Subject: New 1.5 mL snap-cap tube

Hello,

We supply disposables to biology laboratories and want our own 1.5 mL microcentrifuge tube with an attached snap lid. Technicians fill it by pipette, mix, heat, freeze and spin the sample, then throw the tube away. We expect to sell 200 million a year.

It has to fit what laboratories already own. Holes in racks, blocks and rotors are 11.0 to 11.6 mm across. Rack holes are 13.5 mm apart one way and 17 mm the other. From the tip to the top of the tube's rim must be 39 to 40.6 mm.

The sample must be visible, with marks at 0.5, 1.0 and 1.5 mL, true within 10%. People write on the lid and on the side. Some draw a sample through the shut lid with a needle.

A full, shut tube must stay shut and tight in boiling water with nothing clamped over it. It must also survive 30,000 x g in a 45 degree fixed-angle rotor with 11.0 mm bores, and storage at -86 °C. Empty tubes are autoclaved open at 121 °C for 20 minutes. The outside is wiped with 70% ethanol or bleach.

One gloved hand opens and shuts it, hundreds of times a day. The thumb should need no more than 35 N to open it and 55 N to shut it. The lid must not come away from the tube.

Laboratories count their plastic waste by weight, so an empty tube may weigh 1.3 g at most.

The maker is a plastics moulder with many-cavity moulds. These open along one line and have no room for steel that moves sideways. There is no labour for putting parts together.

Regards,
Purchasing, laboratory disposables

---

**What the tube has to survive**

1. **Boiling sets the load on the lid.** Over 1.5 mL there is about 307 µL of air. A plug that seals 1.65 mm before it is home pumps in π/4 × 9.2² × 1.65 = 110 µL more. At 100 °C the air reaches (417/307) × (373/293) = 1.7 bar. Steam adds 1 bar and the atmosphere takes 1 bar off. The sample swells a little more than the tube, so I design for 1.9 bar. On a 9.2 mm mouth that lifts the lid with 0.19 × 66.5 = 12.6 N.

2. **The rotor sets the load on the body.** A 1.15 g tube with 1.5 g of water at 30,000 x g weighs 0.00265 × 30,000 × 9.81 = 780 N. At 45 degrees, 550 N of it pulls the tube down its hole.

**One piece of polypropylene**

3. **The lid and tube are one moulding.** A screw cap with a gasket would hold the pressure easily, but it is a separate piece to assemble and can be lost. A lid on a living hinge needs no assembly.

4. **The material is clear medical polypropylene (PP).** It bends repeatedly in a thin web, and it stands 121 °C, ethanol and bleach. Polystyrene is clearer, but it softens near 100 °C and cracks in a hinge.

**Fitting 1.5 mL into an 11 mm hole**

5. **The wall is 0.9 mm.** The barrel is 10.8 mm under the rim and the tube is 40 mm long. The last 19 mm is a 17 degree cone with a round tip, where the pellet gathers. The 1.5 mL level lies 34.9 mm up, 1.2 mm below the plug. A 1.2 mm wall would add about 900 mm² × 0.3 mm × 0.0009 g/mm³ = 0.24 g and break the mass limit. It would also take more than 0.2 mL from the inside, and the length limit leaves no room to win that back.

6. **The tube hangs from its rim and does not stand on its cone.** A cone at 8.5 degrees a side is a wedge. With friction of 0.2, 550 N on it would squeeze the walls with 550 / (0.148 + 0.198) = 1,590 N.

7. **Lugs carry the seat.** The hook of the lid reaches 1.85 mm below the rim's top, so the seat must be lower, at 2.0 mm. A solid collar that deep would be a heavy ring round the mouth, slow to cool. I use a 1 mm rim with ten lugs under it, a wide heel and two hinge ribs. Outside an 11.0 mm hole they bear on about 18 mm²: 550 / 18 = 31 MPa, against about 40 MPa for PP in compression.

**Keeping the lid down at 100 °C**

8. **An oversize bead makes the seal.** The hollow plug has a 0.6 mm wall and a 9.35 mm bead, in a smooth band of 9.2 mm. The 0.15 mm squeeze gives one narrow ring of contact. The mouth opens to 10.4 mm and the plug's tip is 9.0 mm, so the plug finds its way in with 0.7 mm a side.

9. **Friction alone will not hold the lid.** I estimate 19 N of grip cold, still to be tested. PP's stiffness falls from about 1,300 to 300 MPa at 100 °C, which leaves 19 × 300/1,300 = 4.4 N against 12.6 N. So a hook under the thumb tab catches the rim opposite the hinge.

10. **The barb overlaps the catch by 0.3 mm, on faces sloped 20 degrees.** Levers about the hinge give the barb 12.6 × 9/15.9 = 7.1 N if the plug holds nothing. Friction of 0.2 stops sliding up to 11 degrees, so at 20 degrees the barb can slide off when the thumb lifts the tab. Pressure pushes it outward with only 7.1 × tan 9° = 1.1 N, which the lid's front must resist.

11. **The catch has a tall ramp.** It rises 1 mm above the rim into a window in the lid. It reaches 0.9 mm inside the hook's foot, so it still guides the hook outward when a thumb on the tab has bent it inward.

**A hinge that lets the plug centre itself**

12. **There are two webs with a link between them.** Shut, the two ends of the strap lie 1.4 mm apart. One web would have to make the whole half turn. Two webs, 0.3 mm thick and 5.2 mm wide, take a quarter turn each, and the 0.42 mm link stands upright between them. Their slack lets the plug follow the mouth.

**Marks, writing and the needle**

13. **Marks and frosting come from the steel.** The bars stand 0.08 mm proud, and the writing panel 0.04 mm, with bevelled edges, so they strip from the cavity. The lid's top is frosted. Its centre is dished and thinned to 0.6 mm for the needle. Two shoulders beside the tab, four shallow grooves and two ribs that rest on the rim complete the lid.

**Making it**

- **Moulding:** injection, with the lid lying open at 180 degrees. At 10 s a shot and 8,000 hours, a cavity gives 2.9 million a year, so 200 million need about 70 cavities.
- **One straight pull:** most polished faces outside the barrel and seal have 1.5 degrees of draft and most frosted ones 3. The barrel has about 0.5 and the sealing faces 0.6.
- **Undercuts without slides:** steel through the lid's window forms the barb's catching face. The bead is squeezed out through the steel that forms its 9.12 mm neck: 0.23/9.35 = 2.5% strain, once the pin inside the plug has drawn back.
- **Gates:** one at the tip, in a shallow dimple, and one on the lid just past the hinge. The second opens after the melt has crossed the webs, so they have no weld line, and it packs the bead and hook.
- **Seal steel:** polished, with no parting line, gate or ejector mark. Band and bead are each held to ±0.05 mm, barb and catch to 0.07 mm in place.

**Bought parts:** none.

**Order of assembly**

1. Mould, cool and strip the piece, pushing tube and lid out together so that nothing pulls on the webs.
2. Flex the hinge once while it is warm, which stretches and strengthens the webs.
3. Inspect, sample for leaks and lid force, and bag.
4. The user folds the lid over and presses it home.

**Check against the brief**

The model does not yet have the changes called for below: it still has the smaller barb and catch, the untrimmed lid sides and the full-length tab and hinge.

- **Holes of 11.0 to 11.6 mm:** met. Below the root radii of the lugs, the barrel needs at most 10.86 mm, from the 1.5 mL bar on one side to a fine seam ring, 36 mm up, on the other.
- **Length 39 to 40.6 mm:** met, 40 mm.
- **Rack pitch:** met at 13.5 mm, with a 13.0 mm width. Missed at 17 mm: tab to hinge is 19.4 mm, so the lids must stand turned aside. This comes of having the hook and tab outside the rim at one end and the hinge at the other. Question to the buyer: may the lids stand turned in such racks? If so, the lid's sides must be trimmed: by the drawn outline, turned lids clear the 13.5 mm neighbours only up to about 21 degrees and the 17 mm ones only beyond about 30, so they foul each other in a full rack. The new outline has to leave one angle that clears both, with room for the tubes' play in their holes, and the shoulders beside the tab must move in with it. If not, tab and hinge must together lose 19.4 − 16.5 = 2.9 mm, for the same 0.5 mm gap as the other way, which leaves the thumb less to lift.
- **1.5 mL and marks within 10%:** met on the drawn sizes. At the lowest mark 10% is 50 µL, or 0.9 mm of height. The bars are 0.9 mm high and centred on their levels, so even their edges are only 0.45 mm off.
- **Visible sample:** provided for, by a clear wall with frosting on only 90 degrees of the back; how well the sample shows is to be tested.
- **Mass:** met, 1.15 g against 1.3 g.
- **Boiling:** missed, and the weakest point. Without help from the plug, the barb bears 7.1 / (0.3 × 2.2) = 11 MPa, close to PP's yield at 100 °C. I estimate that the lid holds about 2.0 bar hot, but only 1.7 bar with no friction. Against 1.9 bar that is too little, for a lid that bursts open throws scalding sample. Before release, barb and catch must be wider and overlap further, sized to hold 1.9 bar with a margin, hot and without friction, and then tested; this costs thumb force, and shutting has only 6 N to spare. Width, overlap and the stiffness of the lid's front have to be worked out together: a wider barb needs a wider window, which softens the front, and a stiffer front is harder to open and shut.
- **30,000 x g:** to be tested. The seat has a factor of 1.3, and the wall just under the seat sees up to 550/24 = 23 MPa. The bore must support the wall, so this covers neither swing-out rotors nor wider bores. The seal is not yet proven either: at 45 degrees the sample climbs 2.8 mm past the bead on the outer side, and 0.0028 × cos 45° × 1,000 × 30,000 × 9.81 gives 0.58 MPa there. The bead's contact pressure must be worked out against that before release.
- **-86 °C:** to be tested for brittleness. Ice needs 9% of 1.5 mL, or 135 µL, and has 307 µL.
- **Autoclave, ethanol, bleach:** the material suits them; warping at 121 °C is to be tested.
- **Thumb forces:** to be tested. I estimate 9 to 28 N to open, by where the thumb pushes, and 13 to 49 N to shut over the tolerances. Both are for the barb as drawn and must be worked again for the larger one. A push steeply inward on the hook's round back presses the barb home and does not open the lid.
- **Writing, needle:** provided for; to be tested.
- **No assembly, no side-moving steel:** met.
- **Lid stays attached:** it is one piece with the tube; the webs' strength over repeated opening is to be tested.
- **Heating blocks:** one cut for a seat 1.2 mm below the rim's top leaves the tip 0.8 mm short of its floor. This stays open: how much slower the sample heats there must be measured, and if it is too slow the seat must move up, and the hook and catch with it.

design.py (build123d, millimetres) builds the pieces and their assembly, and ends with product, the parts list, where each made piece names the folder of its shop programs. Its other words: bodies: what moves as one, the first standing still; joints: a tree, each at 0 in the pose drawn; holds_by: the pair that keeps a setting, or hand, or load; flexible: thin and springy; stops: copies that meet at the end of a range; order: each copy with the way it comes from, and how far; show: about six seconds of the product at work; stands: false if it is held, hung or bolted down; set: formed after fitting; tube: a soft hose that may be pinched shut; flexes: a piece that bends as the hinge; bends: pressed aside as the other moves; yearly: how many are made in a year; spec: the ratings, loads, sizes and flows of such a product; turn: leaves its place by turning; tolerances: datums, sizes and fits that matter, by piece.

FILE: design.py
"""1.5 mL microcentrifuge tube with a latching snap lid.

It is ONE polypropylene moulding, shot in one mould with the lid lying open. Tube and Lid are its two
sides: the plastic runs on unbroken through the root of the living hinge, so they need no join.
"""
import math

from build123d import *


DRAFT, FROSTED_DRAFT = 1.5, 3  # each way from the parting, on polished and on textured steel
EDGE_R, ROOT_R = 0.2, 0.25

# Body: "tube 1.5", for rotor, rack and block holes of 11.0 to 11.6
LENGTH = 40  # tip to the rim's top
WALL = 0.9
BARREL_D = 10.8  # under the rim
CONE_H, CONE_ANGLE, TIP_R = 19, 17, 2.75
DIMPLE_D, DIMPLE_DEPTH = 1.2, 0.05  # keeps the gate's mark inside the tip
SEAM_Z, SEAM_H, SEAM_RELIEF = 36, 0.2, 0.04
RIM_D, RIM_T = 13, 1
LUG_COUNT, LUG_PITCH = 5, 32  # on each side
LUG_W, LUG_H, LUG_DRAFT, LUG_R, LUG_ROOT_SPAN = 2.2, 1, 6, 0.15, 15
HEEL_SPAN = 40  # a wide lug between the hinge's ribs
BAND_D, BAND_H, BAND_STEP, BAND_DRAFT = 9.2, 6.2, 1, 0.6  # sealing band; its diameter where the bead sits
MOUTH_D, THROAT_D, MOUTH_H, LEAD_H = 10.4, 9.6, 0.7, 2.2  # a chamfer finds the plug, a slow cone squeezes it
CATCH_X, CATCH_BACK, CATCH_W, CATCH_H = 7, -5.6, 2.2, 1  # nose of the rim
CATCH_ANGLE, CATCH_LAND = 25, 0.15
MARKS = {0.5: 54, 1.0: 126, 1.5: 54}  # mL: degrees round the tube
MARK_H, MARK_RELIEF = 0.9, 0.08
PANEL_Z, PANEL_H, PANEL_SPAN, PANEL_RELIEF = 26, 10, 90, 0.04  # frosted, to write on

# Lid: z = 0 where its skirt lands on the rim
LID_H, LID_EDGE_R = 1.6, 0.8
PLATE_T, SKIRT_T = 0.9, 1.2
LID_WIDEST, LID_FRONT, LID_REAR = (-0.8, 6.5), (-9.3, 2.7), (8.2, 3.5)
TAB_X, CORNER_R = -9.6, 1.2
TAB_ROOT_X = -7.3  # the pocket ends here
SHOULDER_AT, SHOULDER_ANGLE = (-6.2, 4.6), 24
SHOULDER_L, SHOULDER_W, SHOULDER_H = 2.1, 1.2, 1.4
DISH_D, DISH_FLOOR_D, DISH_DEPTH = 10, 8, 0.2
MEMBRANE_D, MEMBRANE_DEPTH = 5.6, 0.3
GROOVE_W, GROOVE_DEPTH, GROOVE_DRAFT = 0.5, 0.15, 40
FRONT_GROOVE, REAR_GROOVE = (-7.7, 2.4, 1.4), (6.4, 1.8, 2)  # x, y, length
RIB_T, RIB_L = 0.6, 2.4  # under the rear grooves
PLUG_DEPTH, PLUG_BORE = 3.9, 7.85
PLUG_ROOT_D, PLUG_NECK_D, PLUG_DRAFT = 9.2, 9.12, 0.6
SQUEEZE, BEAD_Z, BEAD_LAND, BEAD_R = 0.15, -3.3, 0.2, 0.6  # bead over the band, on the diameter
BEAD_LEAD, BEAD_BACK = 25, 15  # its flanks: into the mouth, and out of the mould
HOOK_W, HOOK_BACK, HOOK_DEPTH, HOOK_R = 4.4, -9.15, 1.85, 1.5  # ends just above the lugs' seat, to clear a rack
BARB_W, CHEEK_ANGLE = 2.6, 25
BARB, BARB_LAND, BARB_RAMP, HOOK_PLAY = 0.3, 0.1, 0.4, 0.15
BARB_SLOPE = 20  # holds against pressure, yet slides off under a thumb
WINDOW_TOP, WINDOW_FLOOR = (-6.7, 3, 3.3, 1), (-6.3, 1.8, 3, 0.5)  # x, length, width, corner radius

# Living hinge: two webs with a link between them
HINGE_X, HINGE_W = 9, 5.2
WEB_T, WEB_R, WEB_FLAT = 0.3, 0.3, 0.15  # R inside the fold
LINK_T, BLEND_L, BLEND_R = 0.42, 0.25, 0.5
ARM_ROOT_X, TAIL_X = 6.2, 7.2
ARM_KNEE_X, ARM_DROP, ARM_RIB_T = 8.1, 0.2, 0.9


def tan(degrees):
    return math.tan(math.radians(degrees))


TIP_Z = math.sqrt(TIP_R ** 2 - (DIMPLE_D / 2) ** 2)  # centre of the round tip
CONE_R = TIP_R * math.hypot(1, tan(CONE_ANGLE / 2)) + (CONE_H - TIP_Z) * tan(CONE_ANGLE / 2)
RIM_Z = LENGTH - RIM_T
SEAT_Z = RIM_Z - LUG_H
CEILING = LID_H - PLATE_T  # the plate's underside, and half the gap in the folded hinge
PARTING = LENGTH - CEILING  # level with the flat hinge and the open lid's ceiling
LINK_L = 2 * (CEILING - WEB_R)
STRAP_L = 2 * WEB_FLAT + math.pi * (WEB_R + WEB_T / 2) + LINK_L  # as moulded
BEAD_D = BAND_D + SQUEEZE
NOSE_Z = PARTING - CATCH_LAND  # the catch's lower edge
BARB_X, BARB_Z = BARB - CATCH_X, NOSE_Z - LENGTH - BARB * tan(BARB_SLOPE) - HOOK_PLAY  # the barb's upper edge


def skin(z):
    """Outside radius of the cone or barrel at height z."""
    if z < CONE_H:
        return CONE_R - (CONE_H - z) * tan(CONE_ANGLE / 2)
    return CONE_R + (BARREL_D / 2 - CONE_R) * (z - CONE_H) / (RIM_Z - CONE_H)


def band(z):
    """Radius of the sealing band at height z."""
    return BAND_D / 2 + (z - LENGTH - BEAD_Z) * tan(BAND_DRAFT)


def rim(z):
    """Outside radius of the rim and its lugs at height z."""
    return RIM_D / 2 - abs(z - PARTING) * tan(DRAFT)


def level(ml, step=0.01):
    """Height to which so many millilitres fill the tube."""
    z, left = TIP_Z, 1000 * ml - 2 / 3 * math.pi * (TIP_R - WALL) ** 3
    while left > 0:
        r = band(z) if z > LENGTH - BAND_H - BAND_STEP / 2 else skin(z) - WALL
        z, left = z + step, left - math.pi * r * r * step
    return round(z, 1)


def both_sides(x, y):
    return (x, y), (x, -y)


def flanks(width, parting, angle, y=0, reach=3):
    """A bar along X that gives a feature its width at the parting, and draft above and below it."""
    wide, narrow = width / 2, width / 2 - reach * tan(angle)
    with BuildPart() as bar:
        with BuildSketch(Plane.YZ):
            with Locations((y, parting)):
                Polygon((wide, 0), (narrow, reach), (-narrow, reach), (-wide, 0), (-narrow, -reach), (narrow, -reach), align=None)
        extrude(amount=RIM_D, both=True)
    return bar.part


def seat(span):
    """A sector of the collar, about +X, whose underside runs into the barrel with a radius."""
    with BuildPart() as sector:
        with BuildSketch(Plane.XZ.rotated((0, 0, -span / 2))):
            with BuildLine():
                inside = skin(SEAT_Z) - LUG_R / 4
                root = RadiusArc((inside, SEAT_Z - 1.5 * LUG_R), (skin(SEAT_Z) + LUG_R, SEAT_Z), 2 * LUG_R)
                Polyline(root @ 1, (ARM_ROOT_X, SEAT_Z), (ARM_ROOT_X + LUG_H * tan(DRAFT), RIM_Z), (inside, RIM_Z), root @ 0)
            make_face()
        revolve(axis=Axis.Z, revolution_arc=span)
    return sector.part


def make_tube():
    lead_z, band_z = LENGTH - LEAD_H, LENGTH - BAND_H
    with BuildPart() as tube:
        with BuildSketch(Plane.XZ) as section:
            with BuildLine():
                start = math.degrees(math.acos(DIMPLE_D / 2 / TIP_R))
                outer = CenterArc((0, TIP_Z), TIP_R, -start, start - CONE_ANGLE / 2)
                inner = CenterArc((0, TIP_Z), TIP_R - WALL, -90, 90 - CONE_ANGLE / 2)
                Polyline(outer @ 1, (CONE_R, CONE_H), (BARREL_D / 2, RIM_Z), *((rim(z), z) for z in (RIM_Z, PARTING, LENGTH)),
                         (MOUTH_D / 2, LENGTH), (THROAT_D / 2, LENGTH - MOUTH_H), (band(lead_z), lead_z), (band(band_z), band_z),
                         (skin(band_z - BAND_STEP) - WALL, band_z - BAND_STEP), (CONE_R - WALL, CONE_H), inner @ 1)
                Polyline(inner @ 0, (0, DIMPLE_DEPTH), (DIMPLE_D / 2 - DIMPLE_DEPTH, DIMPLE_DEPTH), outer @ 0)
            make_face()
            under_rim, _, on_top = section.vertices().group_by(Axis.Y)[-3:]
            fillet([under_rim.sort_by(Axis.X)[0], *on_top], EDGE_R)
        revolve(axis=Axis.Z)

        # Lugs, flush with the rim and rounded at the root: the tube hangs on them in a rack or rotor
        with BuildPart(mode=Mode.PRIVATE) as lug:
            with BuildSketch(Plane.XY.offset(RIM_Z)):
                with Locations((THROAT_D / 2, 0)):
                    Rectangle(LUG_W, LUG_W, align=(Align.MIN, Align.CENTER))
            extrude(amount=-LUG_H, taper=LUG_DRAFT)
            fillet(lug.edges().group_by(Axis.Z)[0], LUG_R)
            with Locations((0, 0, SEAT_Z + LUG_H / 2)):
                Cone(rim(SEAT_Z), rim(RIM_Z), LUG_H, mode=Mode.INTERSECT)
            add(seat(LUG_ROOT_SPAN))
        for side in (90, 270):
            with PolarLocations(0, LUG_COUNT, side - LUG_PITCH * (LUG_COUNT // 2), LUG_PITCH * LUG_COUNT):
                add(lug.part)
        add(seat(HEEL_SPAN))

        # Catch: its ramp rises into the lid's window, and takes the hook even when a thumb bends the tab down
        with BuildPart():
            with BuildSketch(Plane.XZ):
                top, nose_x = LENGTH + CATCH_H, CATCH_LAND * tan(FROSTED_DRAFT) - CATCH_X
                Polygon((CATCH_BACK, LENGTH - EDGE_R), (CATCH_BACK - (CATCH_H + EDGE_R) * tan(FROSTED_DRAFT), top),
                        ((top - PARTING) * tan(CATCH_ANGLE) - CATCH_X, top), (-CATCH_X, PARTING), (nose_x, NOSE_Z),
                        (nose_x + (NOSE_Z - RIM_Z) / tan(BARB_SLOPE), RIM_Z), (CATCH_BACK, RIM_Z), align=None)
            extrude(amount=CATCH_W, both=True)
            add(flanks(CATCH_W, PARTING, DRAFT), mode=Mode.INTERSECT)

        # Hinge arm: a plate that blends into the web, on two ribs
        with BuildPart():
            with BuildSketch(Plane.XZ) as plate:
                Polygon((BARREL_D / 2, RIM_Z), (HINGE_X, PARTING - WEB_T), (HINGE_X, PARTING), (HINGE_X - BLEND_L, PARTING),
                        (ARM_KNEE_X, LENGTH - ARM_DROP), (BARREL_D / 2, LENGTH - ARM_DROP), align=None)
                fillet(plate.vertices().group_by(Axis.X)[-2], BLEND_R)
            extrude(amount=HINGE_W, both=True)
            add(flanks(HINGE_W, PARTING, DRAFT), mode=Mode.INTERSECT)
        for side in (1, -1):
            with BuildPart():
                with BuildSketch(Plane.XZ):
                    Polygon((THROAT_D / 2, RIM_Z), (THROAT_D / 2, SEAT_Z), (ARM_ROOT_X, SEAT_Z), (HINGE_X - BLEND_L, RIM_Z), align=None)
                extrude(amount=HINGE_W, both=True)
                add(flanks(ARM_RIB_T, PARTING, DRAFT, side * (HINGE_W - ARM_RIB_T) / 2), mode=Mode.INTERSECT)

        # Graduations in front, writing panel behind and a fine seam, bevelled so that they strip from the cavity
        pads = [(level(ml), MARK_H, MARK_RELIEF, span, 270) for ml, span in MARKS.items()]
        pads += [(PANEL_Z, PANEL_H, PANEL_RELIEF, PANEL_SPAN, 90), (SEAM_Z, SEAM_H, SEAM_RELIEF, 360, 180)]
        for z, height, relief, span, side in pads:
            low, high = z - height / 2, z + height / 2
            with BuildSketch(Plane.XZ.rotated((0, 0, side - span / 2))):
                Polygon((skin(low) - relief, low - relief), (skin(low) + relief, low + relief),
                        (skin(high) + relief, high - relief), (skin(high) - relief, high + relief), align=None)
            revolve(axis=Axis.Z, revolution_arc=span)
    return tube.part


def window():
    """The opening through the lid: it cores out the hook, and its sloping floor is the barb's catching face."""
    floor_z = BARB_Z - (WINDOW_FLOOR[0] - BARB_X) * tan(BARB_SLOPE)
    with BuildPart() as opening:
        for (x, *size), z, slope in ((WINDOW_FLOOR, floor_z, BARB_SLOPE), (WINDOW_TOP, LID_H, 0)):
            with BuildSketch(Location((x, 0, z), (0, slope, 0))):
                RectangleRounded(*size)
        loft(ruled=True)
        fillet(opening.faces().sort_by(Axis.Z)[0].edges(), EDGE_R)
    return opening.part


def make_lid(folded=True):
    """The lid with its hinge strap, which leaves the mould flat and is folded when the lid is first shut."""
    with BuildPart() as lid:
        with BuildSketch(Plane.XY.offset(CEILING)) as outline:
            with BuildLine():
                for points in zip(both_sides(*LID_FRONT), both_sides(*LID_WIDEST), both_sides(*LID_REAR)):
                    ThreePointArc(*points)
                ThreePointArc(LID_FRONT, (TAB_X, 0), both_sides(*LID_FRONT)[1])
                Line(*both_sides(*LID_REAR))
            make_face()
            fillet(outline.vertices(), CORNER_R)
        extrude(amount=-PLATE_T, taper=FROSTED_DRAFT)
        mirror(about=Plane.XY.offset(CEILING))
        fillet(lid.edges().group_by(Axis.Z)[-1], LID_EDGE_R)

        # Shoulders beside the thumb tab
        with BuildPart() as shoulders:
            with BuildSketch(Plane.XY.offset(CEILING)):
                for at, angle in zip(both_sides(*SHOULDER_AT), (SHOULDER_ANGLE, -SHOULDER_ANGLE)):
                    with Locations(at):
                        RectangleRounded(SHOULDER_L, SHOULDER_W, 2 * ROOT_R, rotation=angle)
            extrude(amount=SHOULDER_H - CEILING, both=True, taper=FROSTED_DRAFT)
            fillet(shoulders.edges().group_by(Axis.Z)[-1], ROOT_R)
        split(bisect_by=Plane.XY)

        # Pocket inside the skirt, and the ribs that rest on the rim
        with BuildPart(mode=Mode.SUBTRACT) as pocket:
            with BuildSketch(Plane.XY.offset(CEILING)) as inside:
                offset(outline.sketch_local, -SKIRT_T)
                split(bisect_by=Plane.YZ.offset(TAB_ROOT_X))
                fillet(inside.vertices(), 2 * ROOT_R)
            extrude(amount=-CEILING, taper=-FROSTED_DRAFT)
            fillet(pocket.edges().group_by(Axis.Z)[-1], ROOT_R)
        with BuildSketch(Plane.XY.offset(CEILING)):
            with Locations(*both_sides(*REAR_GROOVE[:2])):
                Rectangle(RIB_L, RIB_T)
        extrude(amount=-CEILING, taper=FROSTED_DRAFT)

        # Hollow plug with its sealing bead, both polished
        with BuildSketch(Plane.XZ) as plug:
            with BuildLine():
                land = Line((BEAD_D / 2, BEAD_Z - BEAD_LAND / 2), (BEAD_D / 2, BEAD_Z + BEAD_LAND / 2))
                lead = JernArc(land @ 0, (0, -1), BEAD_R, -BEAD_LEAD) @ 1
                back = JernArc(land @ 1, (0, 1), BEAD_R, BEAD_BACK) @ 1
                Polyline(lead, (lead.X - (PLUG_DEPTH + lead.Y) * tan(BEAD_LEAD), -PLUG_DEPTH),
                         (PLUG_BORE / 2 + (PLUG_DEPTH + CEILING) * tan(PLUG_DRAFT), -PLUG_DEPTH), (PLUG_BORE / 2, CEILING),
                         (PLUG_ROOT_D / 2, CEILING), (PLUG_NECK_D / 2, back.Y + (back.X - PLUG_NECK_D / 2) / tan(BEAD_BACK)), back)
            make_face()
            fillet(plug.vertices().group_by(Axis.Y)[-2], BEAD_R)
        revolve(axis=Axis.Z)
        fillet(lid.edges(Select.LAST).filter_by(GeomType.CIRCLE).group_by(Axis.Z)[-1], ROOT_R)

        # Hook: lifting the thumb tab bends the lid's front and swings the barb off the catch
        with BuildPart() as hook:
            with BuildSketch(Plane.XY.offset(CEILING)):
                with Locations((HOOK_BACK, 0)):
                    RectangleRounded(2 * HOOK_W, HOOK_W, HOOK_R + EDGE_R, align=(Align.MIN, Align.CENTER))
            extrude(amount=-CEILING - HOOK_DEPTH, taper=FROSTED_DRAFT)
            fillet(hook.edges().group_by(Axis.Z)[0], HOOK_R)
            lean = tan(FROSTED_DRAFT)
            with BuildSketch(Plane.XZ) as barb:
                Polygon((BARB_X + (CEILING - BARB_Z) * lean, CEILING), (TAB_X, CEILING), (TAB_X, -HOOK_DEPTH),
                        (BARB_X - BARB_RAMP, -HOOK_DEPTH), (BARB_X - BARB_LAND * lean, BARB_Z - BARB_LAND), align=None)
                fillet(barb.vertices().group_by(Axis.Y)[0].sort_by(Axis.X)[-1], EDGE_R)
            extrude(amount=HOOK_W, both=True, mode=Mode.INTERSECT)
            for side in (1, -1):
                split(bisect_by=Plane((BARB_X, side * BARB_W / 2, BARB_Z), z_dir=(-1, -side * tan(CHEEK_ANGLE), lean)))

        # Tail, sloping and blending into the web
        with BuildPart():
            with BuildSketch(Plane.XZ) as tail:
                Polygon((TAIL_X, CEILING), (HINGE_X, CEILING), (HINGE_X, CEILING + WEB_T), (HINGE_X - BLEND_L, CEILING + WEB_T),
                        (TAIL_X, LID_H), align=None)
                fillet(tail.vertices().group_by(Axis.X)[-2], BLEND_R)
            extrude(amount=HINGE_W, both=True)
            add(flanks(HINGE_W, CEILING, FROSTED_DRAFT), mode=Mode.INTERSECT)

        # Strap: the link swells smoothly out of the two webs, on the inside of the fold
        with BuildSketch(mode=Mode.PRIVATE) as swell:
            with BuildLine():
                curve = Spline((-LINK_L / 2, 0), (0, WEB_T - LINK_T), (LINK_L / 2, 0), tangents=((1, 0), (1, 0)))
                Polyline(curve @ 1, (LINK_L / 2, WEB_T), (-LINK_L / 2, WEB_T), curve @ 0)
            make_face()
        with BuildSketch(Plane.XZ):
            if folded:
                with Locations((HINGE_X, 0)):
                    for grow, mode in ((WEB_T, Mode.ADD), (0, Mode.SUBTRACT)):
                        RectangleRounded(2 * (WEB_FLAT + WEB_R + grow), 2 * (CEILING + grow), WEB_R + grow, mode=mode)
                    Rectangle(STRAP_L, STRAP_L, align=(Align.MAX, Align.CENTER), mode=Mode.SUBTRACT)
                with Locations((HINGE_X + WEB_FLAT + WEB_R, 0)):
                    add(swell.sketch, rotation=-90)
            else:
                with Locations((HINGE_X + STRAP_L / 2, CEILING)):
                    Rectangle(STRAP_L, WEB_T, align=(Align.CENTER, Align.MIN))
                    add(swell.sketch)
        extrude(amount=HINGE_W / 2, both=True)

        # Dished top with a thin centre for a needle, four grooves, and the window over the barb
        with Locations((0, 0, LID_H - DISH_DEPTH / 2)):
            Cone(DISH_FLOOR_D / 2, DISH_D / 2, DISH_DEPTH, mode=Mode.SUBTRACT)
        with BuildSketch(Plane.XY.offset(LID_H - DISH_DEPTH)):
            Circle(MEMBRANE_D / 2)
        extrude(amount=DISH_DEPTH - MEMBRANE_DEPTH, taper=GROOVE_DRAFT, mode=Mode.SUBTRACT)
        with BuildSketch(Plane.XY.offset(LID_H)):
            for x, y, length in (FRONT_GROOVE, REAR_GROOVE):
                with Locations(*both_sides(x, y)):
                    SlotOverall(length, GROOVE_W)
        extrude(amount=-GROOVE_DEPTH, taper=GROOVE_DRAFT, mode=Mode.SUBTRACT)
        add(window(), mode=Mode.SUBTRACT)
    return lid.part


if __name__ == "__main__":
    # One moulding, drawn as two copies that meet at the hinge's root
    assembly = Compound(children=[
        Location((0, 0, 0)) * make_tube(),  # Tube-1
        Location((0, 0, LENGTH)) * make_lid(),  # Lid-1
    ])

FOLD = [HINGE_X, 0, PARTING - WEB_T / 2]
BAR = 1.9  # at 100 C: steam, and the air that the plug pumps in over 1.5 mL
product = {
    "name": "1.5 mL microcentrifuge tube with latching snap lid",
    "yearly": 200_000_000,
    "pieces": {
        "Tube": {"folder": "tube", "material": "PP medical", "finish": "clear"},
        # Only its webs, plug wall and front bend; "set" is the hinge's first fold, which opens again
        "Lid": {"folder": "lid", "material": "PP medical", "finish": "frosted white plastic", "flexible": True, "set": True},
    },
    "bodies": {"tube": ["Tube-1"], "lid": ["Lid-1"]},
    # The strap is one with the tube's arm and bends at two webs; it is taken as one axis at the lower web
    # Plug and hook hold the lid only when it is shut; open, the webs spring it to part open
    "joints": [{"name": "lid", "type": "hinge", "on": "tube", "moves": "lid", "at": FOLD, "axis": [0, 1, 0], "range": [0, 180],
                "flexes": "Lid-1", "holds_by": ["Lid-1", "Tube-1"]}],
    "stops": [{"joint": "lid", "at": 0, "between": ["Lid-1", "Tube-1"]}],
    "bends": [["Lid-1", "Tube-1"]],  # the bead in the sealing band, the hook passing the catch, and the strap as it unfolds
    # Nothing is put together: the lid leaves the mould on the tube and is only folded shut
    "order": [{"put": ["Tube-1"]},
              {"put": ["Lid-1"], "turn": {"at": FOLD, "axis": [0, 1, 0], "angle": 180}, "from": [1, 0, 0], "travel": STRAP_L}],
    "show": [{"move": {"lid": 20}, "seconds": 1}, {"move": {"lid": 150}, "seconds": 2},
             {"move": {"lid": 20}, "seconds": 2}, {"move": {"lid": 0}, "seconds": 1}],
    "stands": False,
    # Both halves of the seal and of the latch; the steel of band and bead is polished
    "tolerances": {
        "Tube": {"datums": [[0, RIM_D / 2 - 0.6, LENGTH], [0, BAND_D / 2, LENGTH + BEAD_Z]],
                 "features": [{"at": [0, BAND_D / 2, LENGTH + BEAD_Z], "size": [-0.05, 0.05], "ra": 0.2},
                              {"at": [-CATCH_X, 0, PARTING - CATCH_LAND / 2], "place": 0.07}]},
        "Lid": {"datums": [[0, RIM_D / 2 - 0.6, 0], [0, BEAD_D / 2, BEAD_Z]],
                "features": [{"at": [0, BEAD_D / 2, BEAD_Z], "size": [-0.05, 0.05], "ra": 0.2},
                             {"at": [BARB_X, 0, BARB_Z - BARB_LAND / 2], "place": 0.07}]},
    },
    "spec": {
        "size": [19.4, 13, 41.6], "grams": 1.15,
        "mates": [["Tube-1", "tube 1.5"]],  # in rows closer than its length from tab to hinge, the lids stand turned aside
        "wetted": ["Tube-1", "Lid-1"], "meets": ["water", "ethanol", "bleach", "autoclave"],
        # Shut, it works to 100 C; 121 C is the autoclave, with the lid open; the rcf is for a fixed-angle rotor with 11.0 bores
        "range_c": [-86, 121], "bar": BAR, "rcf": 30000,
        "loads": [{"in": "Tube-1", "bar": BAR}, {"in": "Lid-1", "bar": BAR}],
        # The forces are for a friction of 0.2, PP on PP
        "acts": [
            {"act": "tube from hole", "mate": "tube 1.5 hole", "from": 0, "to": SEAT_Z, "grip": "Tube-1", "at": [0, -RIM_D / 2, RIM_Z],
             "by": ["weight"], "curve": [[0, 0.03], [SEAT_Z, 0.03]], "source": "worked"},
            {"act": "snap cap open", "joint": "lid", "from": 0, "to": 150, "grip": "Lid-1", "at": [TAB_X, 0, LENGTH], "hold": "Tube-1",
             "by": [["Lid-1", "Tube-1"]], "curve": [[0, 0], [1, 9], [4, 9], [8, 2], [14, 0.2], [150, 0.1]], "source": "worked"},
            {"act": "snap cap close", "joint": "lid", "from": 150, "to": 0, "grip": "Lid-1", "at": [0, 0, LENGTH + LID_H], "hold": "Tube-1",
             "by": [["Lid-1", "Tube-1"]], "curve": [[150, 0], [15, 0.2], [9, 2], [5, 16], [1, 31], [0.5, 18], [0, 35]], "source": "worked"},
        ],
    },
}
